**Kick-off: EC centrifugal fan module for air handling units**

Builders of air handlers and cleanroom plenums want one unit that bolts to a partition, takes mains and a speed signal, and needs no separate drive cabinet. We will develop an EC centrifugal fan module without a scroll: air enters along the axis and leaves all round into the plenum. Plan for 3,000 a year.

**Duty**
- 4,500 m³/h at 1,000 Pa, continuous, speed controlled
- 400 V three-phase, 50/60 Hz, input no more than 3 kW
- Speed demand by 0-10 V or serial data; an alarm contact

**Fit**
- Four M10 bolts on a 450 mm square; shaft level
- Clear bay 550 x 550 mm; overall depth no more than 410 mm
- No more than 25 kg, so that two fitters can lift it
- Three M20 x 1.5 cable entries: mains, alarm, control
- The host measures air flow through a pressure hose of 4 mm bore

**Surroundings and upkeep**
- Room air ahead of the filters, -20 to 60 °C; IP54
- No routine greasing, and nothing that sheds wear dust into the air
- The drive must come out with the mounting plate left on the partition
- Balance grade G6.3
- CE marking, with electrical safety and EMC for industrial sites

The host unit guards the wheel.

**Cost** matters: this is a mid-priced product, bought in series by people who compare offers.

**Making.** We have a general metalworking shop with machining, sheet work, welding, painting and final assembly. Outside suppliers offer castings of every kind, plastic and rubber parts, pressings, forgings, springs, magnets, motor windings, circuit boards, plating and catalogue parts.

---

**Design decisions**

1. **A wheel for 1,000 Pa in a 550 mm bay.** The duty is 1.25 m³/s, so the air power is 1.25 x 1,000 = 1.25 kW. I choose a 355 mm tip circle at 3,230 rpm, which gives 60 m/s. The outlet is 100 mm wide, so air leaves radially at 1.25 / (π x 0.355 x 0.100) = 11 m/s. With blades at 28° to the rim, and allowing for the slip of six blades, the swirl is about 60 - 21 - 15 = 24 m/s. The pressure is then 1.2 x 60 x 24 = 1,730 Pa before losses and exit speed. A 400 mm wheel could turn slower, but its discs would scale from 394 to 444 mm and leave 53 mm to the bay walls instead of 78.

2. **The motor goes inside the wheel.** An outer-rotor motor carries the wheel on its own cup. The rotor starts 77 mm on the inlet side of the back disc's motor face, in space that the wheel already takes. The same motor wholly behind the disc would make the fan 365 + 77 = 442 mm deep, over the 410 limit.

3. **The electronics go behind the motor.** Beside the wheel even a 550 mm bay leaves only 78 mm, and a box there would stand in the outflow. Behind the motor, a round 180 mm board fits in a finned housing 218 mm across, which passes through a 220 mm opening in the motor plate.

4. **A bracket that leaves the outlet open.** Two hoops of 18 x 2.5 mm steel tube run from four feet on the nozzle plate, 353 mm apart, to a 5 mm motor plate. Their legs pass the wheel about 36 mm clear.
   - Load: even if the whole 20 kg hung at the far end, each of the four legs would take 49 N. As a free cantilever that is 49 x 295 / 417 = 35 MPa, against 235 MPa yield for S235. The 2 mm nozzle plate round the feet and fatigue in the foot welds still have to be worked out.
   - Solid bar of the same diameter would be 1.4 times as stiff for twice the mass.
   - Four straight posts would need a motor plate about 370 mm square, some 2 kg heavier even after saving the hoops' cross tubes.
   - Foot inserts take M8 bolts from the inlet side, so the drive comes off and the plate stays.

5. **A still nozzle in a turning eye.** A rubbing seal would shed dust, so the nozzle reaches 5 mm into the eye with 2.5 mm of air all round. That ring is 1,800 mm², 4.6% of the throat, and leaks some air back. A tighter gap would ask more of spun parts and of a bracket that sags a little. The nozzle's 8 mm holes let it float 1.5 mm each way on M5 screws until it is centred. Air passes the 224 mm throat at 32 m/s, about 600 Pa of velocity pressure, so the flow tap sits there.

6. **A welded wheel.** Disc, blades and shroud are 3 mm aluminium 5083, welded together. A blade taken as a flat strip held at both edges sees about 80 MPa from its own spin; at 2 mm it would see 120, close to the soft alloy's 125 MPa yield. Fatigue at the blades' welds, where that stress peaks, isn't shown and must be calculated before release. Disc and shroud have turned rims, which also take balance clips.

7. **Rotor and bearings.** Ten ferrite magnets, 8 mm thick, are bonded inside a drawn steel cup, so spinning presses them against its wall. The gap to the stator is 0.9 mm. About 2.45 kW at the shaft and 338 rad/s make 7.2 N·m, which is only 5 kPa of shear at the gap, so ferrite is enough and costlier magnets are not needed. A 6302 by the electronics locates the rotor both ways. A 6004 near the wheel floats on a 130 N wave spring. Both are sealed. O-rings in the seats keep the outer rings from creeping in warm aluminium.

8. **Stator and carrier.** Twelve teeth each carry 63 turns of 1.06 mm wire. At 4.8 A that is 4.8 / 0.882 = 5.4 A/mm². The stack is pressed on the bearing tube of a die-cast carrier, which takes the torque and leads the heat to 24 ribs.

9. **Heat and water.** The 40 W power module lies on a milled seat with 4.9 mm of metal between it and fins 38 mm deep. The rectifier's 9 W goes through an aluminium spreader. Gaskets close the housing and cover. The cup's rim runs between two lips on the carrier without touching, and condensate can leave there.

**Making 3,000 a year**
- Nozzle plate: laser cut and folded. Motor plate: laser cut. Hoops: bent at one radius, 50 mm, with straights for the clamp.
- Nozzle, shroud, back disc: spun, which needs only formers. A moulded wheel would need large tools for its closed blade passages.
- Blades: 18,000 a year repay a blanking tool. They are rolled to one radius, and their free edges are turned to the shroud's contour once they stand on the disc.
- Cup: deep drawn, with a 12 mm inside corner. Flange, hub, shaft and foot inserts: laser cut or turned; the flange is finished true to the hub after welding.
- Carrier, housing, cover: die-cast A380, with draft. Bearing seats and the housing's joint and cooling seats are machined.
- Stator stack: stamped and interlocked. Winding: laid by needle, then impregnated. Magnets: pressed, sintered and ground. Insulators, magnet comb, terminal tray: injection moulded.
- Gaskets, liner, label: cut on steel-rule dies.

**Bought in**
- Bearings, circlips, wave spring, O-rings, sealing cap
- Screws, washers, clinch nuts, spacers, balance clips
- Power module, rectifier, pin headers, thermal switch
- Cable glands, grommet, pressure tap

**Order of assembly**
1. Weld the hoops, motor plate and foot inserts; powder coat them.
2. Weld the blades to the disc, turn their edges, weld on the shroud, then bore the disc true to the eye.
3. Weld the rotor, press in the shaft, bond the comb and magnets, press on the 6004.
4. Insulate and wind the stack; press it on the carrier.
5. Fit O-rings, spring and rotor, then the 6302, both circlips and the cap.
6. Build the boards into the housing, plug in the motor leads, and close the housing on liner and gasket.
7. Screw on the wheel and balance the whole rotor in two planes.
8. Bolt the drive to the bracket and the bracket to the nozzle plate.
9. Stand the fan as it will be mounted, and centre the nozzle in the eye on three shims.
10. Fit earth screw, glands, gasket, cover and label.

**Check against the brief**
The change named under the temperature range isn't in the model that follows yet, and the fan can't be released for 60 °C air without it.
- 4,500 m³/h at 1,000 Pa: to be tested.
- Input under 3 kW at 400 V: rated 2,680 W; to be tested with the duty.
- Speed signals and alarm: provided on the control board; to be tested.
- Four M10 on 450 mm: met, 11 mm holes; shaft level: met, with the hoops upright.
- Bay 550 mm, depth 410 mm: met, 500 x 500 x 365 mm.
- 25 kg: met, 20 kg.
- Three M20 entries: met.
- Flow reading: the tap takes a 4 mm hose; its calibration is to be tested.
- -20 to 60 °C: missed at full load in the hottest air, by estimate. I put the air in the housing at 25 to 33 K above the room, so at 60 °C relays and converters rated for 85 °C would see 85 to 93 °C. A heat run must set where the controller cuts the speed back. Full load at 60 °C needs relays and converters rated for 105 °C at the load they carry here, 12 K above the worst estimate; they may cost more, and the heat run must show that the other parts on the boards stand it too. The -20 °C end isn't shown: the ferrite's margin against demagnetising at a cold start needs a sum.
- IP54: to be tested.
- No greasing, no wear dust: met; sealed bearings, no belt, brush or rubbing air seal.
- Drive out, plate left in place: met where the partition's opening is at least 380 mm square, so that the four M8 bolts can be reached from the inlet side; the buyer has yet to confirm that opening.
- G6.3: to be tested on every fan; clip number and angles are found each time.
- Safety and EMC: to be tested; emission can only be settled by measurement.
- CE marking: open. The duty gives 1,250 / 2,680 = 47%, 49% with the drive allowance, and Regulation 327/2011 already asks about 56% at the best point. That point must be calculated, and the blades redrawn if it falls short.
- Cost: not costed.

**Trade-offs**
- The slender hoops let the drive sway, by estimate near 1,100 and 1,400 rpm and higher on a stiff partition. The controller must pass these bands without dwelling, and they are set at commissioning. This stays open: the buyer must agree to barred speeds or the hoops be stiffened, and how near a stiff partition brings the sway to 3,230 rpm must be estimated.
- The nozzle gap has to be set by hand, with the fan in its mounted position.

design.py (build123d, millimetres) builds the pieces and their assembly, and ends with product, the parts list, where each made piece names the folder of its shop programs. Its other words: bodies: what moves as one, the first standing still; joins: how the copies of a body hold; joints: a tree, each at 0 in the pose drawn; after: joints that move first; flexible: thin and springy; order: each copy with the way it comes from, and how far; show: about six seconds of the product at work; stands: false if it is held, hung or bolted down; mounted: what a wall, door or bench holds; along: threaded on before the wire is fixed; part_of: the larger machine; in_place: wound, tied or threaded where it sits; yearly: how many are made in a year; spec: the ratings, loads, sizes and flows of such a product; harnesses: wires and cables with their ends, holds and runs, cut to length. Part 1 of 2:

FILE: design.py
"""EC centrifugal fan module, size 355: 400 V three-phase, 2680 W, 3230 rpm."""
from functools import cache
from math import acos, cos, degrees, radians, sin, sqrt, tan

from build123d import *

# Each piece has the fan's axis as z. Heights named *_Z count from the nozzle plate's face toward the motor.

# Nozzle plate and inlet nozzle
PLATE, PLATE_T, PLATE_EDGE, PLATE_BEND, PLATE_RELIEF = 500, 2, 15, 2, 1
MOUNT_PITCH, MOUNT_HOLE = 450, 11  # ISO 273 holes for the host's M10 bolts
PLATE_OPENING, NOZZLE_PCD, NOZZLE_SCREWS, CLINCH_HOLE = 292, 312, 6, 6.4
NOZZLE_T, THROAT_R, BELL_R, NOZZLE_R, NOZZLE_Z = 1.5, 112, 32, 165, 50
NOZZLE_HOLE, NOZZLE_WASHER_T = 8, 2  # the nozzle floats on its M5 screws until it is centred in the wheel's eye
NOZZLE_H = NOZZLE_Z + PLATE_T + NOZZLE_T
TAP_Z, TAP_HOLE = 34, 5.2

# Bracket; the fan is mounted with its shaft level and the hoops upright
TUBE_D, TUBE_WALL, TUBE_BEND = 18, 2.5, 50
FOOT, KNEE, SHOULDER = 176.5, (167.5, 165), 82
FOOT_D, FOOT_T, FOOT_SPIGOT, FOOT_L = 23, 4, 12, 14
MOTOR_Z, MOTOR_PLATE, MOTOR_PLATE_T, MOTOR_CORNER, MOTOR_OPENING = 285, 265, 5, 40, 220
MOTOR_PCD, MOTOR_SCREWS, MOTOR_HOLE, MOTOR_TURN = 240, 6, 11, 30
HOOP_Z = MOTOR_Z + MOTOR_PLATE_T + TUBE_D / 2
HALF_HOOP = [(FOOT, FOOT, FOOT_T + 0.45), (*KNEE, HOOP_Z), (MOTOR_PLATE / 2, SHOULDER, HOOP_Z)]
HOOP = HALF_HOOP + [(x, -y, z) for x, y, z in reversed(HALF_HOOP)]

# Wheel
WHEEL_T, DISC_Z, DISC_R, DISC_RIM, RIM_BEND = 3, 192, 194, 13, 4
SHROUD_Z, SHROUD_R, SHROUD_RIM = 45, 197, 14
EYE_R, EYE_H, EYE_BEND, SHROUD_CONE = 116, 36, 35, 10
BLADES, BLADE_R, BLADE_CENTRE, INLET_R, TIP_R = 6, 195, 92, 124, 177.5  # exit angle 28 degrees
SHROUD_H = EYE_H + (SHROUD_R - EYE_R) * tan(radians(SHROUD_CONE))
CLIP_T, CLIP_H, CLIP_GRIP, SHORT_CLIP, LONG_CLIP = 0.8, 6, 0.1, 2.2, 4.6  # the last two in degrees of rim
DISC_SHORT_CLIPS, DISC_LONG_CLIPS, SHROUD_CLIPS = (129.5, 218), (140, 145), (173, 178, 183, 188)  # one fan's: number and angles are found at balancing

# Rotor
CUP_Z, CUP_R, CUP_T, CUP_H, CUP_BEND, CUP_HOLE = 124, 65, 3, 140, 12, 34.2
FLANGE_D, FLANGE_T, FLANGE_BORE, WHEEL_PCD, WHEEL_SCREWS = 186, 6, 136.2, 166, 6
DISC_BORE, SPIGOT_PLAY, SPIGOT_H, SPIGOT_LEAD = 144, 0.04, 2, 0.5
HUB_D, HUB_T, HUB_NECK, HUB_L, HUB_BORE = 44, 6, 34, 22, 18
POLES, MAGNET_ARC, MAGNET_L, MAGNET_T, GLUE, COMB_T = 10, 33, 76, 8, 0.1, 2.5

# Shaft and bearings. The 6302 at the flange locates the rotor both ways; the 6004 at the wheel floats on a wave spring.
BEARING_D, BEARING_BORE, BEARING_W, BEARING_Z = 42, (20, 15), (12, 13), (146, 257)  # ISO 15, sizes 6004 and 6302
JOURNALS, BEARING_SEAT, HUB_SEAT = [d + 0.006 for d in BEARING_BORE], BEARING_D + 0.01, HUB_BORE + 0.035  # k5, H6, s6
HUB_Z, SHAFT_L, SHAFT_D, COLLAR_D, RELIEF = CUP_Z - HUB_T, 156, 19.8, 24, 0.2
SHOULDERS = [z - HUB_Z for z in BEARING_Z]
GROOVE_D, GROOVE_W, CIRCLIP_T = 14.3, 1.1, 1  # DIN 471, size 15
BORE_GROOVE_D, BORE_GROOVE_W, BORE_CLIP_T = 44.5, 1.85, 1.75  # DIN 472, size 42
CORD = 1.5  # O-rings in grooves of the same size keep the outer rings from creeping in the warm aluminium
CORD_Z = [z + w / 2 for z, w in zip(BEARING_Z, BEARING_W)]
CIRCLIP_Z = BEARING_Z[1] + BEARING_W[1]
BORE_GROOVES = [*(z - BORE_GROOVE_W / 2 for z in CORD_Z), CIRCLIP_Z]
GROOVE_AT = CIRCLIP_Z + CIRCLIP_T - GROOVE_W - HUB_Z
SHAFT_GROOVES = [(HUB_L - GROOVE_W, HUB_BORE - 2 * RELIEF), *((z, d - 2 * RELIEF) for z, d in zip(SHOULDERS, BEARING_BORE)), (GROOVE_AT, GROOVE_D)]
SPRING_D, SPRING_BORE, SPRING_T, SPRING_WAVES, SPRING_L, SPRING_PRESS = 41, 33, 0.5, 3, 2.5, 0.15

# Stator
SLOTS, STACK_Z, STACK_L, STACK_R, STACK_BORE, STACK_PRESS = 12, 170, 70, 56, 48, 0.06
TURNS, WIRE, PHASE_AMPS = 63, 1.06, 4.8
YOKE_R, SHOE_R, TOOTH_W, SLOT_MOUTH = 31, 53, 7, 3.5
INSULATOR_T, INSULATOR_H, INSULATOR_BORE, COIL_IN, COIL_OUT, COIL_HEAD, LINK_H = 1.5, 10, 54, 32, 51, 11, 4
SKIRT_R, SKIRT_H, SKIRT_PLAY = YOKE_R + 1.2, 3, 0.3  # the stack's epoxy takes 0.25 of the play

# Stator carrier, from its joint face
STOCK, DISH_R, DISH, FLOOR_T, RIM_T, BOSS_TOP, RIB_DEPTH, CARRIER_RIBS, LUG_D, LUG_T = 0.5, 90, 13, 3.5, 5.5, 6, 27, 24, 18.5, 15
SEAL_T, SEAL_W, SEAL_DEPTH, SEAL_PLAY = 2, 3.5, 1.6, 0.7
LEAD_HOLE, LEAD_AT, GUARD, GUARD_AT = 12, (0, 43), (10, 6, 2.5), (-21, 37.5)
LINER_T, CAP_H = 0.25, 7
TUBE_END, UPPER_SEAT = (z - MOTOR_Z for z in BEARING_Z)
LOWER_SEAT, STACK_SEAT = TUBE_END + BEARING_W[0] + SPRING_L, STACK_Z + STACK_L - MOTOR_Z
LINK_TOP = STACK_SEAT + COIL_HEAD + LINK_H
PILOT_D, PILOT_L, LEAD_IN, LEAD_IN_L = STACK_BORE - 0.1, 20, 0.4, 1
LUG_WEB, LUG_RIB = Pos(-8, 0) * Rectangle(16, LUG_D - 1), Pos(-13, 0) * Rectangle(14, 3.5)
COOLING_RIB, GUSSET = Pos(89.5, 0) * Rectangle(35, 2), Pos(43, 0) * Rectangle(38, 2.5)
WAIST = (18, (LOWER_SEAT + UPPER_SEAT) / 2)
TAPS = {3: (2.5, 7.5, 9.5), 4: (3.3, 9.2, 10.5)}  # blind threads: core drill, depth of thread, depth of hole

# Electronics housing, from its joint face; y points to the glands
# The castings' small root fillets at fins, ribs and bosses are left off
RIM_R, RIM_H, DRUM_R, WALL, DRAFT = 109, 7, 97, 3, 1.5
SHELF_H, BOX_H, DOME_H, FIN_H, POCKET_H = 32, 59, 64, 65, 26.5
FIN_T, FIN_DRAFT, FIN_PITCH, PIN_D, PIN_PITCH, PAD_D = 2, 1, 11.5, 4.3, 9, 8
FIN = [(k + 0.5) * FIN_PITCH for k in range(6)]
RIB_BENDS = (22, 17, 12, 7, 5)
PINS = [(x, y - k * PIN_PITCH) for x, y, n in zip(FIN, (-58.5, -63, -67.5, -85.5), (5, 4, 3, 1)) for k in range(n)] + [(79.5, y) for y in FIN[1:]]
PADS = [(63.5, -FIN[0]), (80, -FIN[2]), (11.5, -18), (34.5, -35), (55, -55)]
DOME = [(48, 7.5), (54, 11.5), (110, 11.5), (110, -110)]
LEDGE, LEDGE_H = [(100, 0), (100, FIN[1])], 53
POCKET = [(FIN[2], -57), (FIN[2], -65), (FIN[3], -81), (FIN[3], -115)]
POCKET_WEB = (FIN[2] + 3, -70)
GLAND_FACE, GLAND_H, GLAND_X, GLAND_SEAT = 84, 45.5, (-34.5, 0, 34.5), 26.5  # EN 60423, M20 x 1.5
GLANDS = [Location((x, GLAND_FACE, GLAND_H), (-90, 0, 0)) for x in GLAND_X]
BOX = [(72, 0), (72, 66), (63.5, 74.5), (63.5, GLAND_FACE + 0.3)]
FIN_PATHS = [
    *(Line((32, y), (RIM_R, y)) for y in (FIN[0], -FIN[0])),
    *(Line((BOX[0][0] - 1, y), (RIM_R if y < FIN[5] else PINS[-1][0], y)) for y in FIN[1:]),
    *(FilletPolyline((RIM_R, -at), (at, -at), (at, -RIM_R), radius=r) for at, r in zip(FIN[1:], RIB_BENDS)),
    FilletPolyline((FIN[0], -RIM_R), (FIN[0], -25), (16, -13), radius=RIB_BENDS[0]),
]
BOX_ROOM, GLAND_ROOM = [(69, -5), (69, 64.5), (60.5, 73)], [(60.5, 40), (60.5, GLAND_FACE - 5.5)]
WINDOW = [(60, 24), (60, 61), (48, 73)]
EARTH_AT, EARTH_H, EARTH_W, EARTH_T = (-54, 47), 52, 10, 6.5  # lug in the terminal box for the supply's protective earth
SCREW_PAD_D, SCREW_PAD_H = 8.5, RIM_H + 1
BOARD_H, BOARD_T, SPACER_L, MODULE_H = 8, 1.6, 25, 12
POWER_TOP = BOARD_H + BOARD_T
SEAT_H, CONTROL_H = POWER_TOP + MODULE_H, POWER_TOP + SPACER_L

# Terminal cover
COVER = [(45, 9.5), (51, 14.5), (68, 14.5), (68, 69), (63, 74.5), (63, GLAND_FACE)]
COVER_H, COVER_SEAT, COVER_RIB, GASKET_T, GASKET_GAP, GASKET_W = 5.5, 3, 0.6, 2, 1.35, 4
COVER_RIBS = [
    Line((0, FIN[1]), (34, FIN[1])), Line((49, FIN[1]), (66, FIN[1])), Line((0, FIN[2]), (66, FIN[2])),
    FilletPolyline((66, FIN[3]), (48, FIN[3]), (42, FIN[3] + 2), radius=20),
    FilletPolyline((66, FIN[4]), (49, FIN[4]), (43, FIN[4] + 4), radius=15),
    FilletPolyline((66, FIN[5]), (50, FIN[5]), (50, 81), radius=6),
]
SCREW_BAY = Pos(4, 0) * SlotCenterToCenter(8, 10)
LABEL, LABEL_Y, LABEL_T = (77, 46), 56, 0.2

# Boards and power module
BOARD_R, BOARD_HOLE, DRIVER_HOLE = 90, 3.2, 7
CONTROL_BOARD = [(32, -8), (51, 11), (61, 11), (61, 62), (51, 72)]
TERMINAL_Y, TERMINAL_W, TERMINAL_L = 33, 14, (24.8, 17.3, 27.3)  # mains, alarm and control blocks, each in line with its gland
TRAY, TRAY_T, TRAY_H, TRAY_PLAY, PARTITION_X = [(62, 22.5), (62, 62), (50, 74), (50, 78.3)], 2, 19.5, 0.4, 15
MODULE, MODULE_Y, MODULE_PITCH, MODULE_ROW = (54, 24, 5.5), -68, 46, 14
SEAT_W = 18  # narrower than the module, to keep the casting 3 mm from its legs
SIGNAL_LEGS = [(x, -MODULE_ROW) for x in (22, 20, 14, 12, 6, 4, *range(-2, -23, -2))]
POWER_LEGS = [(x, MODULE_ROW) for x in (-20, -16, -12, -3, 4.5, 12, 21)]
BRIDGE, BRIDGE_AT, BRIDGE_LEGS = (35, 25, 5.5), Location((49.5, 41.5, 0), -90), [(7.5 * k, -19.5) for k in range(-2, 3)]  # case GUFP, legs from plus to minus
SPREADER, SPREADER_T, SPREADER_H, SPREADER_HOLES = [(17.5, -14), (17.5, 10), (8.5, 28.5)], 4, 16, [(-4.5, 24.5), (4.5, 24.5)]
SPREADER_SEAT, SPREADER_TOP = BRIDGE_AT * Pos(0, SPREADER_HOLES[0][1]), SPREADER_H + SPREADER_T
MAINS_HEADER, MAINS_PINS = (-33, 18), (7.5, 0, 3, 1)
SIGNAL_HEADER, SIGNAL_PINS = (-26, 3), (2.54, 0, 5, 1)
MOTOR_SOCKET, SOCKET_PEGS = (6.5, -62), [(-7.3, 0), (-7.3, -8.4)]  # Mini-Fit Jr., 2 x 3, right-angled


def both(points):
    """Points on the right, and their mirror images on the left."""
    return [*points, *((-x, y) for x, y in reversed(points))]


HOUSING_SCREWS = both([(71, 76), (71, -76)])
JIG_HOLES, JIG_HOLE = both([(75, 70)]), 3.6  # they locate the housing on its fixtures
COVER_SCREWS = both([(41.5, 14), (58.5, 79.5)])
POSTS = both([(88, 13.5)])
BOARD_SCREWS = both([(80, 28), (35, -78)]) + [(0, 84)]
MODULE_SCREWS = both([(MODULE_PITCH / 2, MODULE_Y)])
SPREADER_SCREWS = [tuple((BRIDGE_AT * Pos(at)).position)[:2] for at in SPREADER_HOLES]
SPACERS = both([(55, 19), (49, 65)])
UP = (Align.CENTER, Align.CENTER, Align.MIN)
DOWN = (Align.CENTER, Align.CENTER, Align.MAX)


def outline(half, radius, grow=0):
    """A symmetric outline with round corners, from its right half."""
    with BuildSketch() as s:
        with BuildLine():
            Polyline(both(half), close=True)
        make_face()
        if grow:
            offset(amount=grow, kind=Kind.INTERSECTION)
        fillet(s.vertices(), radius)
    return s.sketch


def oblong(length, width, radius, at=(0, 0)):
    with BuildSketch() as s, Locations(at):
        RectangleRounded(length, width, radius)
    return s.sketch


def drafted(sketch, start, end, draft=DRAFT):
    """The sketch at height start, growing by the draft on its way to height end."""
    height = abs(end - start)
    with BuildPart() as p:
        with BuildSketch(Plane.XY.offset(end)):
            add(sketch)
            offset(amount=height * tan(radians(draft)), kind=Kind.INTERSECTION)
        extrude(amount=height, taper=draft)
        if start < end:
            mirror(about=Plane.XY.offset(end), mode=Mode.REPLACE)
    return p.part


def post(d, start, end, draft=DRAFT):
    """A round boss or core pin of diameter d at height start."""
    return turned([(0, start), (d / 2, start), (d / 2 + abs(end - start) * tan(radians(draft)), end), (0, end)])


def turned(profile):
    """A body of revolution from corners (r, z) or (r, z, fillet)."""
    with BuildPart() as p:
        with BuildSketch(Plane.XZ) as s:
            with BuildLine():
                Polyline([c[:2] for c in profile], close=True)
            make_face()
            for r, z, radius in (c for c in profile if len(c) == 3):
                fillet(s.vertices().sort_by_distance((r, z))[0], radius)
        revolve(axis=Axis.Z)
    return p.part


def ring(bore, outside, height):
    with BuildPart() as p:
        Cylinder(outside / 2, height, align=UP)
        Hole(bore / 2)
    return p.part


def shell(line, thickness):
    """Spun or drawn sheet, one face of which follows the line."""
    with BuildPart() as p:
        with BuildSketch(Plane.XZ):
            with BuildLine():
                add(line)
                offset(amount=thickness, side=Side.RIGHT)
            make_face()
        revolve(axis=Axis.Z)
    return p.part


NOZZLE_LINE = FilletPolyline((THROAT_R, 0), (THROAT_R, NOZZLE_H), (NOZZLE_R, NOZZLE_H), radius=BELL_R)
SHROUD_LINE = FilletPolyline((EYE_R, 0), (EYE_R, EYE_H), (SHROUD_R, SHROUD_H), (SHROUD_R, SHROUD_H - SHROUD_RIM), radius=(EYE_BEND, RIM_BEND + WHEEL_T))
DISC_LINE = FilletPolyline((DISC_BORE / 2, WHEEL_T), (DISC_R - WHEEL_T, WHEEL_T), (DISC_R - WHEEL_T, DISC_RIM), radius=RIM_BEND)
CUP_LINE = FilletPolyline((CUP_HOLE / 2, CUP_T), (CUP_R, CUP_T), (CUP_R, CUP_H), radius=CUP_BEND)
MOUNT_HOLES = GridLocations(MOUNT_PITCH, MOUNT_PITCH, 2, 2).locations
FEET = GridLocations(2 * FOOT, 2 * FOOT, 2, 2).locations
NOZZLE_HOLES = PolarLocations(NOZZLE_PCD / 2, NOZZLE_SCREWS).locations
MOTOR_HOLES = PolarLocations(MOTOR_PCD / 2, MOTOR_SCREWS).locations
WHEEL_HOLES = PolarLocations(WHEEL_PCD / 2, WHEEL_SCREWS).locations


# ---- Frame

def make_nozzle_plate():
    flat = PLATE / 2 - PLATE_T - PLATE_BEND
    with BuildPart() as edge:
        with BuildSketch(Plane.XZ):
            with BuildLine():
                bend = CenterArc((flat, -PLATE_T - PLATE_BEND), PLATE_BEND, 90, -90)
                Line(bend @ 1, (PLATE / 2 - PLATE_T, -PLATE_EDGE))
                offset(amount=PLATE_T, side=Side.LEFT)
            make_face()
        extrude(amount=flat - PLATE_RELIEF, both=True)
    with BuildPart() as p:
        with BuildSketch():
            Rectangle(2 * flat, 2 * flat)
            with GridLocations(2 * flat, 2 * flat, 2, 2):
                Rectangle(2 * PLATE_RELIEF, 2 * PLATE_RELIEF, mode=Mode.SUBTRACT)
        extrude(amount=-PLATE_T)
        with PolarLocations(0, 4):
            add(edge.part)
        Hole(PLATE_OPENING / 2)
        for places, d in ((MOUNT_HOLES, MOUNT_HOLE), (FEET, 9), (NOZZLE_HOLES, CLINCH_HOLE)):
            with Locations(places):
                Hole(d / 2)
    return p.part


def make_inlet_nozzle():
    with BuildPart() as p:
        add(shell(NOZZLE_LINE, NOZZLE_T))
        with Locations(NOZZLE_HOLES):
            Hole(NOZZLE_HOLE / 2)
        with Locations(Location((THROAT_R, 0, NOZZLE_Z - TAP_Z), (0, -90, 0))):
            Hole(TAP_HOLE / 2, 2 * NOZZLE_T)
    return p.part


def make_hoop():
    with BuildPart() as p:
        with BuildLine() as path:
            FilletPolyline(HOOP, radius=TUBE_BEND)
        with BuildSketch(Plane(HOOP[0], z_dir=Vector(HOOP[1]) - Vector(HOOP[0]))):
            Circle(TUBE_D / 2)
            Circle(TUBE_D / 2 - TUBE_WALL, mode=Mode.SUBTRACT)
        sweep(path=path.wire())
    return p.part


def make_foot():
    with BuildPart() as p:
        Cylinder(FOOT_D / 2, FOOT_T, align=UP)
        Cylinder(FOOT_SPIGOT / 2, FOOT_L, align=UP)
        chamfer(p.edges().sort_by(Axis.Z)[-1], 0.5)
        Hole(8 / 2)
    return p.part


def make_motor_plate():
    with BuildPart() as p:
        with BuildSketch() as s:
            Rectangle(MOTOR_PLATE, MOTOR_PLATE)
            chamfer(s.vertices(), MOTOR_CORNER)
            fillet(s.vertices(), 2)
        extrude(amount=MOTOR_PLATE_T)
        Hole(MOTOR_OPENING / 2)
        with PolarLocations(MOTOR_PCD / 2, MOTOR_SCREWS, MOTOR_TURN):
            Hole(MOTOR_HOLE / 2)
    return p.part


# ---- Wheel

def make_back_disc():
    with BuildPart() as p:
        add(shell(DISC_LINE, WHEEL_T))
        with Locations(WHEEL_HOLES):
            Hole(6.6 / 2)
    return p.part


def make_shroud():
    return shell(SHROUD_LINE, WHEEL_T)


def blade_angle(r):
    """The angle round the blade's own centre at which its convex face is r from the fan's axis."""
    return degrees(acos((r * r - BLADE_R ** 2 - BLADE_CENTRE ** 2) / (2 * BLADE_R * BLADE_CENTRE)))


def make_blade():
    tip, nose = blade_angle(TIP_R), blade_angle(INLET_R)
    with BuildPart() as p:
        with BuildSketch(Plane.XZ.rotated((0, 0, tip))), Locations((BLADE_R, 0)):
            Rectangle(WHEEL_T, DISC_Z - SHROUD_Z - 1, align=Align.MAX)
        revolve(axis=Axis.Z, revolution_arc=nose - tip)
        with BuildSketch(Plane.XZ.shift_origin((-BLADE_CENTRE, 0, SHROUD_Z - DISC_Z))):  # the whole edge lies on the shroud
            with BuildLine():
                add(SHROUD_LINE)
                Polyline(SHROUD_LINE @ 1, (SHROUD_R, 0), SHROUD_LINE @ 0)
            make_face()
        revolve(axis=Axis((-BLADE_CENTRE, 0, 0), (0, 0, 1)), mode=Mode.SUBTRACT)
    return p.part


# ---- Motor

def make_rotor_cup():
    """Closed on the inlet side; condensate leaves through the labyrinth at its mouth."""
    return shell(CUP_LINE, CUP_T)


def make_rotor_flange():
    with BuildPart() as p:
        Cylinder((DISC_BORE - SPIGOT_PLAY) / 2, SPIGOT_H, align=DOWN)
        chamfer(p.edges().sort_by(Axis.Z)[0], SPIGOT_LEAD)
        Cylinder(FLANGE_D / 2, FLANGE_T, align=UP)
        Hole(FLANGE_BORE / 2)
        with Locations(WHEEL_HOLES):
            Hole(6 / 2)
    return p.part


def make_rotor_hub():
    with BuildPart() as p:
        Cylinder(HUB_D / 2, HUB_T, align=UP)
        Cylinder(HUB_NECK / 2, HUB_L, align=UP)
        Hole(HUB_BORE / 2)
        chamfer(p.edges().group_by(Axis.Z)[-1], 1)
    return p.part


def make_magnet(stock=0):
    with BuildPart() as p:
        with BuildSketch(Plane.XZ.rotated((0, 0, -MAGNET_ARC / 2))):
            with Locations((CUP_R - GLUE - MAGNET_T / 2, 0)):
                Rectangle(MAGNET_T + 2 * stock, MAGNET_L)
        revolve(axis=Axis.Z, revolution_arc=MAGNET_ARC)
    return p.part


def make_magnet_comb():
    """The magnets stand on its ring, and its teeth set their pitch."""
    with BuildPart() as p:
        add(ring(2 * (CUP_R - MAGNET_T) + 1, 2 * (CUP_R - GLUE), COMB_T))
        with BuildSketch(Plane.XY.offset(COMB_T)), PolarLocations(CUP_R - MAGNET_T / 2, POLES, 180 / POLES):
            Rectangle(3, 3)
        extrude(amount=8, taper=0.5)
    return p.part


def make_shaft():
    starts = (0, HUB_L, SHOULDERS[0], SHOULDERS[0] + BEARING_W[0], SHOULDERS[1], SHAFT_L)
    with BuildPart() as p:
        for d, start, end in zip((HUB_SEAT, COLLAR_D, JOURNALS[0], SHAFT_D, JOURNALS[1]), starts, starts[1:]):
            with Locations((0, 0, start)):
                Cylinder(d / 2, end - start, align=UP)
        ends = p.edges().filter_by(GeomType.CIRCLE).sort_by(Axis.Z)
        chamfer([ends[0], ends[-1]], 1)
        for z, d in SHAFT_GROOVES:
            with Locations((0, 0, z)):
                add(ring(d, COLLAR_D - 1, GROOVE_W), mode=Mode.SUBTRACT)
    return p.part


def lamination(bore, outside_r):
    with BuildSketch() as s:
        Circle(outside_r)
        Circle(SHOE_R, mode=Mode.SUBTRACT)
        with PolarLocations(SHOE_R, SLOTS, 180 / SLOTS):
            Rectangle(10, SLOT_MOUTH, mode=Mode.SUBTRACT)
        with PolarLocations((YOKE_R + SHOE_R) / 2, SLOTS):
            Rectangle(SHOE_R - YOKE_R + 2, TOOTH_W)
        Circle(YOKE_R)
        Circle(bore / 2, mode=Mode.SUBTRACT)
    return s.sketch


def make_stator_stack(stock=0):
    with BuildPart() as p:
        extrude(lamination(STACK_BORE - 2 * stock, STACK_R), STACK_L)
    return p.part


def make_insulator():
    with BuildPart() as p:
        extrude(lamination(INSULATOR_BORE, STACK_R - 0.5), INSULATOR_T)
        add(turned([(YOKE_R - 2, 1), (YOKE_R - 0.3, 1), (YOKE_R - 0.5, INSULATOR_H), (YOKE_R - 1.8, INSULATOR_H)]))
        with BuildSketch():  # lips that keep the coil heads off the rotor
            with PolarLocations(COIL_OUT + 1.5, SLOTS):
                Rectangle(1.8, 20)
        extrude(amount=INSULATOR_H, taper=1)
        add(ring(INSULATOR_BORE, 2 * SKIRT_R, INSULATOR_T))
        with BuildSketch():  # skirts in the slots' roots locate it on the stack
            Circle(SKIRT_R)
            Circle(YOKE_R + SKIRT_PLAY, mode=Mode.SUBTRACT)
            with PolarLocations(YOKE_R, SLOTS):
                Rectangle(4, TOOTH_W + 2 * SKIRT_PLAY, mode=Mode.SUBTRACT)
        extrude(amount=-SKIRT_H, taper=0.5)
    return p.part


def make_winding():
    """Twelve tooth coils in star, and the ring of their links."""
    with BuildPart() as coil:
        with BuildSketch(Plane.XY.offset(-COIL_HEAD)):
            side = [(x, x * tan(radians(180 / SLOTS)) - 0.8) for x in (COIL_OUT, COIL_IN)]
            Polygon(*side, *((x, -y) for x, y in reversed(side)), align=None)
        extrude(amount=STACK_L + 2 * COIL_HEAD)
        fillet(coil.edges().filter_by(Plane.XY).filter_by(Axis.Y, reverse=True), 6)
        with Locations((COIL_IN, 0, STACK_L / 2)):
            Box(2 * COIL_OUT, TOOTH_W + 0.6, STACK_L + 2 * INSULATOR_T, mode=Mode.SUBTRACT)
    with BuildPart() as p:
        with Locations((0, 0, STACK_L + COIL_HEAD - 1)):
            add(ring(2 * LEAD_AT[1] - 8, 2 * LEAD_AT[1] + 8, LINK_H + 1))
        with PolarLocations(0, SLOTS):
            add(coil.part)
    return p.part


def seal_band(play=0):
    """The band round the housing's mouth on which its gasket lies."""
    with BuildSketch() as s:
        for grow, mode in ((SEAL_W + play, Mode.ADD), (-play, Mode.SUBTRACT)):
            Circle(DRUM_R - WALL + 1 + grow, mode=mode)
            add(outline(GLAND_ROOM, 4 + grow, 2 + grow), mode=mode)
    return s.sketch


def make_housing_gasket():
    with BuildPart() as p:
        extrude(seal_band(), SEAL_T)
    return p.part


@cache
def carrier_outside():
    """The carrier as cast, before its dish is taken out: flange, labyrinth rings, bearing tube, ribs and lugs."""
    under, seat, tube = -DISH - FLOOR_T, BEARING_D / 2, STACK_BORE / 2
    lip, inner_lip = CUP_R + CUP_T + 2, CUP_R - 2
    with BuildPart() as p:
        add(turned([(0, STOCK), (RIM_R, STOCK), (RIM_R - 0.2, -RIM_T, 1), (DISH_R + 2.5, -RIM_T, 1),
                    (DISH_R - 0.5, under, 3), (lip + 3.1, under, 1), (lip + 2.5, -RIB_DEPTH), (lip, -RIB_DEPTH), (lip - 0.6, under, 1),
                    (inner_lip + 0.6, under, 1), (inner_lip, -RIB_DEPTH), (inner_lip - 2.5, -RIB_DEPTH), (inner_lip - 3.1, under, 1),
                    (tube + 2.5, under, 3), (tube + 2, STACK_SEAT - STOCK), (tube + 1.1, STACK_SEAT - STOCK), (tube + 0.3, TUBE_END - STOCK),
                    (seat - 0.3, TUBE_END - STOCK), (seat - 0.8, LOWER_SEAT - STOCK), (seat - 1.8, LOWER_SEAT - STOCK), WAIST, (0, WAIST[1])]))
        with PolarLocations(0, CARRIER_RIBS):
            add(drafted(COOLING_RIB, 2 - RIB_DEPTH, -4))
        with PolarLocations(0, MOTOR_SCREWS):
            add(drafted(GUSSET, 2 - RIB_DEPTH, -DISH - 1, 2))
        with Locations(MOTOR_HOLES):
            add([post(LUG_D, -LUG_T, STOCK), drafted(LUG_WEB, 0.5 - RIM_T, STOCK, 2), drafted(LUG_RIB, 1 - LUG_T, -1)])
        with Locations(HOUSING_SCREWS):
            add(post(8, -DISH, -1, 2))
    return p.part


@cache
def carrier_room():
    """What the upper die half forms: the dish, the gasket's groove, the upper bearing pocket and the cored holes."""
    seat = BEARING_D / 2
    with BuildPart() as p:
        add(turned([(0, STOCK), (DISH_R, STOCK), (DISH_R - 3, -DISH, 1.5), (seat + 4.5, -DISH, 1.5), (seat + 4, -BOSS_TOP), (seat - 0.3, -BOSS_TOP),
                    (seat - 0.9, UPPER_SEAT + STOCK), (seat - 1.8, UPPER_SEAT + STOCK), WAIST, (0, WAIST[1])]))
        with Locations(LEAD_AT):
            add(post(LEAD_HOLE, -DISH - FLOOR_T, -DISH, 5))
        with Locations(MOTOR_HOLES):
            add(post(6.6, -LUG_T, STOCK, 2.5))
        with BuildSketch(Plane.XY.offset(STOCK)):
            add(seal_band(SEAL_PLAY))
        extrude(amount=-STOCK - SEAL_DEPTH)
    return p.part


def make_carrier():
    seat, pilot, tube = BEARING_SEAT / 2, PILOT_D / 2, (STACK_BORE + STACK_PRESS) / 2
    with BuildPart() as p:
        add(carrier_outside())
        add(carrier_room(), mode=Mode.SUBTRACT)
        split(bisect_by=Plane.XY, keep=Keep.BOTTOM)
        split(bisect_by=Plane.XY.offset(TUBE_END), keep=Keep.TOP)
        with Locations((0, 0, TUBE_END)):
            add(turned([(pilot - LEAD_IN, 0), (pilot, LEAD_IN_L), (pilot, PILOT_L), (tube, PILOT_L + LEAD_IN_L), (tube, STACK_SEAT - TUBE_END),
                        (tube + 5, STACK_SEAT - TUBE_END), (tube + 5, 0)]), mode=Mode.SUBTRACT)
        for mouth, lead, floor in ((TUBE_END, LEAD_IN_L, LOWER_SEAT), (-BOSS_TOP, -LEAD_IN_L, UPPER_SEAT)):
            add(turned([(0, mouth), (seat + LEAD_IN, mouth), (seat, mouth + lead), (seat, floor), (0, floor)]), mode=Mode.SUBTRACT)
        with Locations([(0, 0, z - MOTOR_Z) for z in BORE_GROOVES]):
            Cylinder(BORE_GROOVE_D / 2, BORE_GROOVE_W, align=UP, mode=Mode.SUBTRACT)
        with Locations(MOTOR_HOLES):
            Hole(10 / 2)
        with Locations(HOUSING_SCREWS):
            add(tapped(4), mode=Mode.SUBTRACT)
    return p.part


def tapped(d):
    core, thread, depth = TAPS[d]
    return turned([(0, 0), (d / 2, 0), (d / 2, -thread), (core / 2, -thread), (core / 2, -depth), (0, -depth - core / 2 * tan(radians(20)))])


# ---- Electronics housing

def drum(height, edge, inset=0):
    r = DRUM_R - inset
    return turned([(0, -STOCK), (r, -STOCK), (r - (height + STOCK) * tan(radians(DRAFT)), height, edge), (0, height)])


def fin(path):
    """A fin along a path; where it crosses the dome, only its crest shows, as a rib."""
    with BuildPart() as p:
        with BuildSketch(Plane(path @ 0, x_dir=Vector(0, 0, 1).cross(path % 0), z_dir=path % 0)):
            root = FIN_T / 2 + (FIN_H - 1) * tan(radians(FIN_DRAFT))
            Polygon(*both([(root, 1), (FIN_T / 2, FIN_H)]), align=None)
        sweep(path=path)
    return p.part


def earth_well():
    """The room over the earth lug, where the upper die reaches down into the terminal box."""
    return drafted(oblong(EARTH_W + 3, EARTH_W + 4, 1, (EARTH_AT[0] + 1, EARTH_AT[1])), EARTH_H, BOX_H + 1, 3)


@cache
def housing_outside():
    """The housing as cast, before its room is taken out."""
    with BuildPart() as fins:
        add([fin(Wire(path.edges())) for path in FIN_PATHS])
        add(turned([(0, 0), (RIM_R - 1, 0), (RIM_R - 2.5, FIN_H + 0.5, 10), (0, FIN_H + 0.5)]).rotate(Axis.Z, 180), mode=Mode.INTERSECT)
        with Locations((0, 50, BOX_H - 0.5)):  # the fins step down beside the cover
            add(drafted(outline([(75, -37), (75, 37)], 1), 0, 10, 5), mode=Mode.SUBTRACT)
        with Locations(PINS):
            add(post(PIN_D, FIN_H, 1, FIN_DRAFT))
        mirror(about=Plane.YZ)
    with BuildPart() as p:
        add([drafted(outline(DOME, 3), FIN_H, -1), drafted(outline(LEDGE, 3), LEDGE_H, -1)])
        add(drum(DOME_H, 5), mode=Mode.INTERSECT)
        add(drum(SHELF_H, 3))
        add(drafted(outline(POCKET, 5, -1), POCKET_H, FIN_H), mode=Mode.SUBTRACT)
        add(drafted(outline(BOX, 4), BOX_H, 1))
        add(post(2 * RIM_R + STOCK, RIM_H, -STOCK, 2))
        add(fins.part)
        with Locations(both([POCKET_WEB])):  # blunts the die's wedge between fin and wall
            add(drafted(oblong(5, 4, 0.5), DOME_H, POCKET_H - 1))
        with Locations(POSTS):
            add(post(9, FIN_H, SHELF_H - 4, FIN_DRAFT))
            add(post(4.2, FIN_H - 12, FIN_H, 3), mode=Mode.SUBTRACT)
        with Locations(MODULE_SCREWS):
            add(post(6.5, SEAT_H + 12, SEAT_H))
        with BuildSketch(Plane.XY.offset(RIM_H)):  # pads under the screws, which take in the jig holes
            SlotArc(Edge.make_line(HOUSING_SCREWS[0], JIG_HOLES[0]), SCREW_PAD_D)
            with Locations(HOUSING_SCREWS[1]):
                Circle(SCREW_PAD_D / 2)
            mirror(about=Plane.YZ)
        extrude(amount=SCREW_PAD_H - RIM_H, taper=10)
        add(earth_well(), mode=Mode.SUBTRACT)
        with Locations(HOUSING_SCREWS):
            add(post(4.4, -STOCK, SCREW_PAD_H, 3), mode=Mode.SUBTRACT)
        with Locations(both(PADS)):
            add(post(PAD_D, FIN_H, DOME_H - 1, 5))
    return p.part


@cache
def housing_room():
    """The room for the electronics, with its bosses and cooling seats left standing"""
    with BuildPart() as p:
        add(drafted(outline(DOME, 2, -WALL), DOME_H, -1))
        add([drafted(outline(BOX_ROOM, 2), BOX_H - WALL, -1), drafted(outline(LEDGE, 2, 1 - WALL), LEDGE_H - WALL, -1)])
        Cylinder(RIM_R, 2 * (SHELF_H - WALL))
        add(drum(DOME_H - WALL, 2, WALL), mode=Mode.INTERSECT)
        add([drafted(outline(GLAND_ROOM, 2), BOX_H - WALL, -1), drafted(outline(WINDOW, 4), BOX_H, BOX_H - WALL - 1, 5)])
        add(drafted(outline(POCKET, 5, WALL - 1), POCKET_H - 3.5, FIN_H), mode=Mode.SUBTRACT)
        with Locations((0, MODULE_Y)):
            add(drafted(outline([(MODULE[0] / 2, y * SEAT_W / 2) for y in (-1, 1)], 2), SEAT_H - STOCK, POCKET_H, 5), mode=Mode.SUBTRACT)
        with Locations(SPREADER_SEAT):
            add(drafted(outline([(7.5, -2.8), (7.5, 2.8)], 2), SPREADER_TOP - STOCK, SHELF_H - 2), mode=Mode.SUBTRACT)
        with Locations(MODULE_SCREWS):  # cored leads for the drill
            add(post(1.8, SEAT_H + 6, SEAT_H - 1, 2))
        with Locations(BOARD_SCREWS):
            add(post(7, POWER_TOP - STOCK, SHELF_H - 2, 2), mode=Mode.SUBTRACT)
        with Locations(COVER_SCREWS):
            add(post(8, BOX_H - 13, DOME_H, 2.5), mode=Mode.SUBTRACT)
        with Locations(EARTH_AT):
            for lug in (oblong(EARTH_W + 3, EARTH_W, 3, (-1.5, 0)), oblong(14, 3.5, 1, (-11, 0))):
                add(drafted(lug, EARTH_H - EARTH_T, DOME_H, 2), mode=Mode.SUBTRACT)
        add(earth_well(), mode=Mode.SUBTRACT)
    return p.part


def make_housing():
    with BuildPart() as p:
        add(housing_outside())
        add(housing_room(), mode=Mode.SUBTRACT)
        Cylinder(RIM_R, FIN_H + 1, align=UP, mode=Mode.INTERSECT)
        with Locations((0, MODULE_Y, SEAT_H)):
            Box(MODULE[0] + 2, SEAT_W + 2, 1, align=DOWN, mode=Mode.SUBTRACT)
        with Locations(SPREADER_SEAT * Pos(0, 0, SPREADER_TOP)):
            Box(16, 7, 1, align=DOWN, mode=Mode.SUBTRACT)
        with Locations([Location((*at, POWER_TOP), (180, 0, 0)) for at in BOARD_SCREWS]):
            Cylinder(4, 1, align=UP, mode=Mode.SUBTRACT)
            add(tapped(3), mode=Mode.SUBTRACT)
        with Locations([Location((*at, z), (180, 0, 0)) for z, places in ((SEAT_H, MODULE_SCREWS), (SPREADER_TOP, SPREADER_SCREWS)) for at in places]):
            add(tapped(3), mode=Mode.SUBTRACT)
        with Locations([(*at, BOX_H) for at in COVER_SCREWS]):
            add(tapped(4), mode=Mode.SUBTRACT)
        with Locations((*EARTH_AT, EARTH_H)):
            Cylinder(4 / 2, EARTH_T, align=DOWN, mode=Mode.SUBTRACT)
        with Locations(JIG_HOLES):
            Cylinder(JIG_HOLE / 2, SCREW_PAD_H, align=UP, mode=Mode.SUBTRACT)
        with Locations(GLANDS):
            Cylinder(GLAND_SEAT / 2, 2, align=UP, mode=Mode.SUBTRACT)
            Cylinder(20 / 2, 8, align=DOWN, mode=Mode.SUBTRACT)
    return p.part


@cache
def cover_outside():
    with BuildPart() as p:
        add(drafted(outline(COVER, 3), COVER_H, 0, 3))
        fillet(p.edges().group_by(Axis.Z)[-1], 1)
        with BuildSketch(Plane.XY.offset(COVER_H)):
            for rib in COVER_RIBS:
                trace(rib.edges(), FIN_T)
            mirror(about=Plane.YZ)
        extrude(amount=COVER_RIB)
        for x, y in COVER_SCREWS:  # the heads sit in bays that open to the edge
            with Locations(Location((x, y, 0), (0, 0, -90 if y < LABEL_Y else 45 if x > 0 else 135))):
                add(drafted(SCREW_BAY, COVER_SEAT, COVER_H + 1, 8), mode=Mode.SUBTRACT)
    return p.part


@cache
def cover_room():
    with BuildPart() as p:
        add(drafted(outline(WINDOW, 4 + GASKET_W, GASKET_W + 0.2), GASKET_GAP, 0, 8))
        add(drafted(outline(WINDOW, 4, -0.5), COVER_H - 2.5, 0, 8))
        with Locations(COVER_SCREWS):
            add(post(4.5, COVER_SEAT, 0, 5))
    return p.part


def make_cover():
    with BuildPart() as p:
        add(cover_outside())
        add(cover_room(), mode=Mode.SUBTRACT)
    return p.part


def make_cover_gasket():
    with BuildPart() as p:
        with BuildSketch():
            add(outline(WINDOW, 4 + GASKET_W, GASKET_W))
            add(outline(WINDOW, 4), mode=Mode.SUBTRACT)
        extrude(amount=GASKET_T)
    return p.part


def make_label():
    with BuildPart() as p:
        with BuildSketch():
            RectangleRounded(*LABEL, 2.5)
        extrude(amount=LABEL_T)
    return p.part


def make_liner():
    with BuildPart() as p:
        add(ring(BEARING_D + 13, 2 * DISH_R - 10, LINER_T))
        with Locations(LEAD_AT):
            Hole(10)
    return p.part


def header_holes():
    for at, pins, d in ((MAINS_HEADER, MAINS_PINS, 1.7), (SIGNAL_HEADER, SIGNAL_PINS, 1)):
        with Locations(at), GridLocations(*pins):
            Hole(d / 2)
    with Locations(SPACERS):
        Hole(BOARD_HOLE / 2)


def make_power_board():
    with BuildPart() as p:
        Cylinder(BOARD_R, BOARD_T, align=UP)
        header_holes()
        with Locations(BOARD_SCREWS):
            Hole(BOARD_HOLE / 2)
        with Locations(MODULE_SCREWS):
            Hole(DRIVER_HOLE / 2)
        with Locations(MOTOR_SOCKET), Locations(SOCKET_PEGS):
            Hole(3 / 2)
        for legs, d in ((SIGNAL_LEGS, 0.9), (POWER_LEGS, 1.5)):
            with Locations((0, MODULE_Y)), Locations(legs):
                Hole(d / 2)
        with Locations(BRIDGE_AT):
            Hole(DRIVER_HOLE / 2)
            with Locations(BRIDGE_LEGS):
                Hole(1.5 / 2)
        with BuildSketch(), Locations(SPREADER_SEAT * Pos(0, 11)):  # the driver's way to the spreader's screws
            RectangleRounded(17, 30, 3)
        extrude(amount=BOARD_T, mode=Mode.SUBTRACT)
    return p.part


def make_spreader():
    """Leads the rectifier's heat into the housing"""
    with BuildPart() as p:
        extrude(outline(SPREADER, 2), SPREADER_T)
        Hole(3 / 2)
        with Locations(SPREADER_HOLES):
            Hole(3.4 / 2)
    return p.part


def make_control_board():
    with BuildPart() as p:
        extrude(outline(CONTROL_BOARD, 2), BOARD_T)
        header_holes()
    return p.part


def make_terminal_tray():
    """Shuts the terminal box off from the electronics, and parts it into mains, alarm and control bays"""
    back, front = TRAY[0][1], TRAY[-1][1]
    with BuildPart() as p:
        extrude(outline(TRAY, 1), TRAY_H, taper=1)
        add(drafted(outline([*TRAY[:-1], (TRAY[-1][0], front + 10)], 1, -TRAY_T), TRAY_T, TRAY_H + 1, 1), mode=Mode.SUBTRACT)
        with BuildSketch(), Locations(both([(PARTITION_X, (back + front) / 2)])):
            Rectangle(TRAY_T, front - back - 0.5)
        extrude(amount=TRAY_H, taper=1)
        with Locations((-TRAY[0][0], EARTH_AT[1], -CONTROL_H - BOARD_T)):
            add(drafted(oblong(8, EARTH_W + 2 * TRAY_PLAY, 0.5), EARTH_H - EARTH_T - TRAY_PLAY, BOX_H, 2), mode=Mode.SUBTRACT)
        for x, length in zip(GLAND_X, TERMINAL_L):
            add(drafted(oblong(length + 2 * TRAY_PLAY, TERMINAL_W + 2 * TRAY_PLAY, 0.5, (x, TERMINAL_Y)), 0, TRAY_T), mode=Mode.SUBTRACT)
            add(drafted(oblong(14.5, 7.5, 0.5, (x, front)), 0, TRAY_T), mode=Mode.SUBTRACT)
        with Locations(SPACERS[1:3]):
            add(post(3.4, 0, TRAY_T), mode=Mode.SUBTRACT)
    return p.part


# ---- Bought parts

def make_socket_screw(d, length, head_d, head_h, key, edge):
    with BuildPart() as p:
        Cylinder(head_d / 2, head_h, align=UP)
        fillet(p.edges().sort_by(Axis.Z)[-1], edge)
        with BuildSketch(Plane.XY.offset(head_h)):
            RegularPolygon(key / 2, 6, major_radius=False)
        extrude(amount=-0.55 * head_h, mode=Mode.SUBTRACT)
        Cylinder(d / 2, length, align=DOWN)
    return p.part


def make_pan_screw(d, length, head_d, head_h):
    with BuildPart() as p:
        Cylinder(head_d / 2, head_h, align=UP)
        fillet(p.edges().sort_by(Axis.Z)[-1], 0.55 * head_h)
        with BuildSketch(Plane.XY.offset(head_h)):
            Rectangle(d, d / 4)
            Rectangle(d / 4, d)
        extrude(amount=-0.6 * head_h, mode=Mode.SUBTRACT)
        Cylinder(d / 2, length, align=DOWN)
    return p.part


def make_nut(d, flats, height):
    with BuildPart() as p:
        with BuildSketch():
            RegularPolygon(flats / 2, 6, major_radius=False)
        extrude(amount=height)
        add(turned([(d / 2, 0), (flats / 2, 0), (0.55 * flats, 0.4), (0.55 * flats, height - 0.4), (flats / 2, height), (d / 2, height)]), mode=Mode.INTERSECT)
    return p.part


def make_hex_bolt(d, length, flats, head_h):
    with BuildPart() as p:
        add(make_nut(0, flats, head_h))
        Cylinder(d / 2, length, align=DOWN)
    return p.part


def make_clinch_nut():
    return turned([(2.5, -0.9), (CLINCH_HOLE / 2, -0.9), (CLINCH_HOLE / 2, 0), (4.35, 0), (4.35, 2), (2.5, 2)])


def make_pressure_tap():
    """Bulkhead nipple M5 with a thin head, for a hose of 4 bore."""
    return turned([(0.75, -0.8), (3, -0.8), (4, -0.3), (4, 0), (2.5, 0), (2.5, 7), (2, 7), (2, 13), (2.4, 13), (1.8, 18), (0.75, 18)])


def make_gland():
    """Cable gland M20 x 1.5, shut by its blanking disc until a cable is fitted."""
    with BuildPart() as p:
        add(turned([(7, -9), (10, -9), (10, 11), (11.2, 11), (11.2, 28, 4), (6.5, 28), (6.5, 25), (0, 25), (0, 22), (7, 22)]))
        add(make_nut(18, 24, 5).rotate(Axis.Z, 30))
        with Locations((0, 0, 10.5)):
            add(make_nut(18, 24, 13))
    return p.part


def make_balance_clip(arc):
    with BuildPart() as p:
        with BuildSketch(Plane.XZ.rotated((0, 0, -arc / 2))) as s:
            with Locations((DISC_R - WHEEL_T / 2, CLIP_T)):
                Rectangle(WHEEL_T + 2 * CLIP_T, CLIP_H + CLIP_T, align=(Align.CENTER, Align.MAX))
            fillet(s.vertices().group_by(Axis.Y)[-1], CLIP_T)
            with Locations((DISC_R - WHEEL_T / 2, -CLIP_H / 2)):
                Rectangle(WHEEL_T - 2 * CLIP_GRIP, CLIP_H, mode=Mode.SUBTRACT)
        revolve(axis=Axis.Z, revolution_arc=arc)
    return p.part


def make_circlip(groove_d, band, thickness):
    """The band lies outside a shaft's groove, or (negative) inside a bore's."""
    r, lug = groove_d / 2, 1.6 * abs(band)
    with BuildPart() as p:
        with BuildSketch():
            Circle(max(r, r + band))
            Circle(min(r, r + band), mode=Mode.SUBTRACT)
            with Locations((r + 1.1 * band, 0)):
                RectangleRounded(lug, 2 * lug + 1, 1)
                Rectangle(2 * lug, 1.5, mode=Mode.SUBTRACT)
                with GridLocations(0, lug + 1, 1, 2):
                    Circle(0.85, mode=Mode.SUBTRACT)
        extrude(amount=thickness)
    return p.part


def make_preload_spring():
    """Wave washer, drawn a little higher than its gap."""
    rise, steps = (SPRING_L - SPRING_T) / 2 + SPRING_PRESS, 12
    with BuildPart() as wave:
        for k in range(steps + 1):
            with BuildSketch(Plane.XZ.rotated((0, 0, 360 / SPRING_WAVES * k / steps))):
                with Locations(((SPRING_D + SPRING_BORE) / 4, SPRING_L / 2 + rise * sin(radians(360 * k / steps)))):
                    Rectangle((SPRING_D - SPRING_BORE) / 2, SPRING_T)
        loft()
    with BuildPart() as p, PolarLocations(0, SPRING_WAVES):
        add(wave.part)
    return p.part


def make_o_ring():
    with BuildPart() as p:
        Torus((BEARING_D + CORD) / 2, CORD / 2)
    return p.part


def make_thermal_switch():
    with BuildPart() as p:
        Box(*GUARD, align=UP)
        fillet(p.edges().filter_by(Axis.X), 1)
    return p.part


def make_bearing_cap():
    r = BEARING_D / 2 + 0.15  # the oversize of DIN 3760
    return turned([(0, 0), (r, 0), (r, -CAP_H), (r - 1.3, -CAP_H), (r - 1.3, -1.5), (0, -1.5)])


def make_grommet():
    r, bore = LEAD_HOLE / 2 + 0.7, 1.8
    return turned([(bore, 2), (r + 2.5, 2, 1), (r + 2.5, 0), (r, 0), (r, -FLOOR_T), (r + 0.7, -FLOOR_T), (r - 1, -FLOOR_T - 3), (bore, -FLOOR_T - 3)])


def make_power_module():
    """Origin in the middle of its cooling face."""
    with BuildPart() as p:
        Box(*MODULE, align=DOWN)
        with GridLocations(MODULE_PITCH, 0, 2, 1):
            Hole(3.4 / 2)
        for legs, side in ((SIGNAL_LEGS, 0.5), (POWER_LEGS, 0.9)):
            with Locations([(x, y, -2.5) for x, y in legs]):
                Box(side, side, MODULE_H + 0.5, align=DOWN)
            with Locations([(x, 0.9 * y, -2.5) for x, y in legs]):
                Box(side, 0.2 * MODULE_ROW, side, align=DOWN)
    return p.part


def make_rectifier():
    """Origin at the screw hole in its cooling face; the legs are bent down to the board."""
    with BuildPart() as p:
        with Locations((0, -2.5)):
            Box(*BRIDGE, align=DOWN)
        Hole(3.2 / 2)
        with Locations([(x, y, -3) for x, y in BRIDGE_LEGS]):
            Box(1, 0.7, 6.5, align=DOWN)
            Box(1, 5, 0.7, align=(Align.CENTER, Align.MIN, Align.MAX))
    return p.part


def make_header(pins, side):
    """Board stacker: two strips on square pins."""
    with BuildPart() as p:
        with Locations((0, 0, 1.25), (0, 0, SPACER_L - 1.25)):
            Box(pins[0] * pins[2], 4 * side, 2.5)
        with Locations((0, 0, SPACER_L / 2)), GridLocations(*pins):
            Box(side, side, SPACER_L + 6)
    return p.part


def make_spacer():
    return make_nut(3, 6, SPACER_L)

FAN = Location((0, 0, PLATE / 2), (90, 0, 0))
MOTOR = FAN * Location((0, 0, MOTOR_Z), (0, 0, MOTOR_TURN))
STATOR = FAN * Location((0, 0, STACK_Z), (0, 0, MOTOR_TURN))
OVER = Rot(180, 0, 0)

if __name__ == "__main__":
    hoop, foot, blade, magnet, insulator = make_hoop(), make_foot(), make_blade(), make_magnet(), make_insulator()
    short_clip, long_clip = make_balance_clip(SHORT_CLIP), make_balance_clip(LONG_CLIP)
    clinch_nut, gland, spacer = make_clinch_nut(), make_gland(), make_spacer()
    o_ring, nozzle_washer = make_o_ring(), ring(5.3, 15, NOZZLE_WASHER_T)
    motor_screw, motor_washer = make_socket_screw(10, 20, 16, 10, 8, 1), ring(10.5, 20, 2)
    foot_bolt, foot_washer, wheel_washer = make_hex_bolt(8, 16, 13, 5.3), ring(8.4, 24, 2), ring(6.4, 12, 1.6)
    wheel_screw, nozzle_screw = make_socket_screw(6, 12, 10, 6, 5, 0.6), make_socket_screw(5, 10, 9.5, 2.75, 3, 2.3)
    m4 = {length: make_pan_screw(4, length, 8, 3.1) for length in (10, 16)}
    m3 = {length: make_pan_screw(3, length, 5.6, 2.4) for length in (8, 10, 12)}
    long_clips = [Location((0, 0, DISC_Z + DISC_RIM), a) for a in DISC_LONG_CLIPS]
    long_clips += [Rot(0, 0, a) * Pos(SHROUD_R - DISC_R, 0, SHROUD_Z + SHROUD_H - SHROUD_RIM) * OVER for a in SHROUD_CLIPS]
    spacer_ends = [Pos(*at, BOARD_H) * OVER for at in SPACERS] + [Pos(*at, CONTROL_H + BOARD_T) for at in SPACERS[::3]]
    bridge = MOTOR * BRIDGE_AT * Pos(0, 0, SPREADER_H)
    assembly = Compound(children=[
        FAN * make_nozzle_plate(),  # Nozzle plate-1
        FAN * Pos(0, 0, NOZZLE_Z) * OVER * make_inlet_nozzle(),  # Inlet nozzle-1
        *[FAN * at * clinch_nut for at in NOZZLE_HOLES],  # Clinch nut
        *[FAN * at * Pos(0, 0, -PLATE_T - NOZZLE_T) * OVER * nozzle_washer for at in NOZZLE_HOLES],  # Nozzle washer
        *[FAN * at * Pos(0, 0, -PLATE_T - NOZZLE_T - NOZZLE_WASHER_T) * OVER * nozzle_screw for at in NOZZLE_HOLES],  # Nozzle screw
        FAN * Location((sqrt(THROAT_R ** 2 - 4 ** 2), 0, TAP_Z), (0, 90, 0)) * make_pressure_tap(),  # Pressure tap-1
        FAN * Location((THROAT_R + NOZZLE_T, 0, TAP_Z), (0, 90, 0)) * make_nut(5, 8, 2.7),  # Tap nut-1
        *[FAN * at * foot for at in FEET],  # Foot insert
        *[FAN * at * Pos(0, 0, -PLATE_T) * OVER * foot_washer for at in FEET],  # Foot washer
        *[FAN * at * Pos(0, 0, -PLATE_T - 2) * OVER * foot_bolt for at in FEET],  # Foot bolt
        *[FAN * Rot(0, 0, a) * hoop for a in (180, 0)],  # Hoop
        FAN * Pos(0, 0, MOTOR_Z) * make_motor_plate(),  # Motor plate-1
        *[MOTOR * at * Pos(0, 0, MOTOR_PLATE_T) * motor_washer for at in MOTOR_HOLES],  # Motor washer
        *[MOTOR * at * Pos(0, 0, MOTOR_PLATE_T + 2) * motor_screw for at in MOTOR_HOLES],  # Motor screw
        FAN * Pos(0, 0, DISC_Z) * make_back_disc(),  # Back disc-1
        *[FAN * Pos(0, 0, DISC_Z) * at * blade for at in PolarLocations(BLADE_CENTRE, BLADES)],  # Impeller blade
        FAN * Pos(0, 0, SHROUD_Z) * make_shroud(),  # Shroud-1
        *[FAN * Location((0, 0, DISC_Z + DISC_RIM), a) * short_clip for a in DISC_SHORT_CLIPS],  # Short balance clip
        *[FAN * at * long_clip for at in long_clips],  # Long balance clip
        *[FAN * at * Pos(0, 0, DISC_Z) * OVER * wheel_washer for at in WHEEL_HOLES],  # Wheel washer
        *[FAN * at * Pos(0, 0, DISC_Z - 1.6) * OVER * wheel_screw for at in WHEEL_HOLES],  # Wheel screw
        FAN * Pos(0, 0, CUP_Z) * make_rotor_cup(),  # Rotor cup-1
        FAN * Pos(0, 0, DISC_Z + WHEEL_T) * make_rotor_flange(),  # Rotor flange-1
        FAN * Pos(0, 0, HUB_Z) * make_rotor_hub(),  # Rotor hub-1
        FAN * Pos(0, 0, HUB_Z) * make_shaft(),  # Shaft-1
        *[FAN * Pos(0, 0, STACK_Z + STACK_L / 2) * at * magnet for at in PolarLocations(0, POLES)],  # Magnet
        FAN * Pos(0, 0, STACK_Z + (STACK_L - MAGNET_L) / 2 - COMB_T) * make_magnet_comb(),  # Magnet comb-1
        FAN * Pos(0, 0, BEARING_Z[0] + BEARING_W[0]) * make_preload_spring(),  # Preload spring-1
        FAN * Pos(0, 0, BEARING_Z[0]) * ring(BEARING_BORE[0], 27, BEARING_W[0]),  # Bearing inner ring-1
        FAN * Pos(0, 0, BEARING_Z[0]) * ring(27.2, BEARING_D, BEARING_W[0]),  # Bearing outer ring-1
        FAN * Pos(0, 0, BEARING_Z[1]) * ring(BEARING_BORE[1], 23.6, BEARING_W[1]),  # Locating bearing inner ring-1
        FAN * Pos(0, 0, BEARING_Z[1]) * ring(23.8, BEARING_D, BEARING_W[1]),  # Locating bearing outer ring-1
        *[FAN * Pos(0, 0, z) * o_ring for z in CORD_Z],  # O-ring
        FAN * Pos(0, 0, CIRCLIP_Z) * make_circlip(GROOVE_D, 2.2, CIRCLIP_T),  # Circlip-1
        FAN * Pos(0, 0, CIRCLIP_Z) * make_circlip(BORE_GROOVE_D, -3.5, BORE_CLIP_T),  # Bore circlip-1
        MOTOR * Pos(0, 0, -BOSS_TOP) * make_bearing_cap(),  # Sealing cap-1
        STATOR * make_stator_stack(),  # Stator stack-1
        *[STATOR * at * insulator for at in (Pos(0, 0, STACK_L), OVER)],  # Insulator
        STATOR * make_winding(),  # Winding-1
        MOTOR * Pos(*GUARD_AT, LINK_TOP) * make_thermal_switch(),  # Thermal switch-1
        MOTOR * make_carrier(),  # Stator carrier-1
        MOTOR * Pos(*LEAD_AT, -DISH) * make_grommet(),  # Grommet-1
        MOTOR * Pos(0, 0, -DISH) * make_liner(),  # Liner-1
        MOTOR * Pos(*EARTH_AT, EARTH_H) * ring(4.3, 9, 0.8),  # Earth clamp washer-1
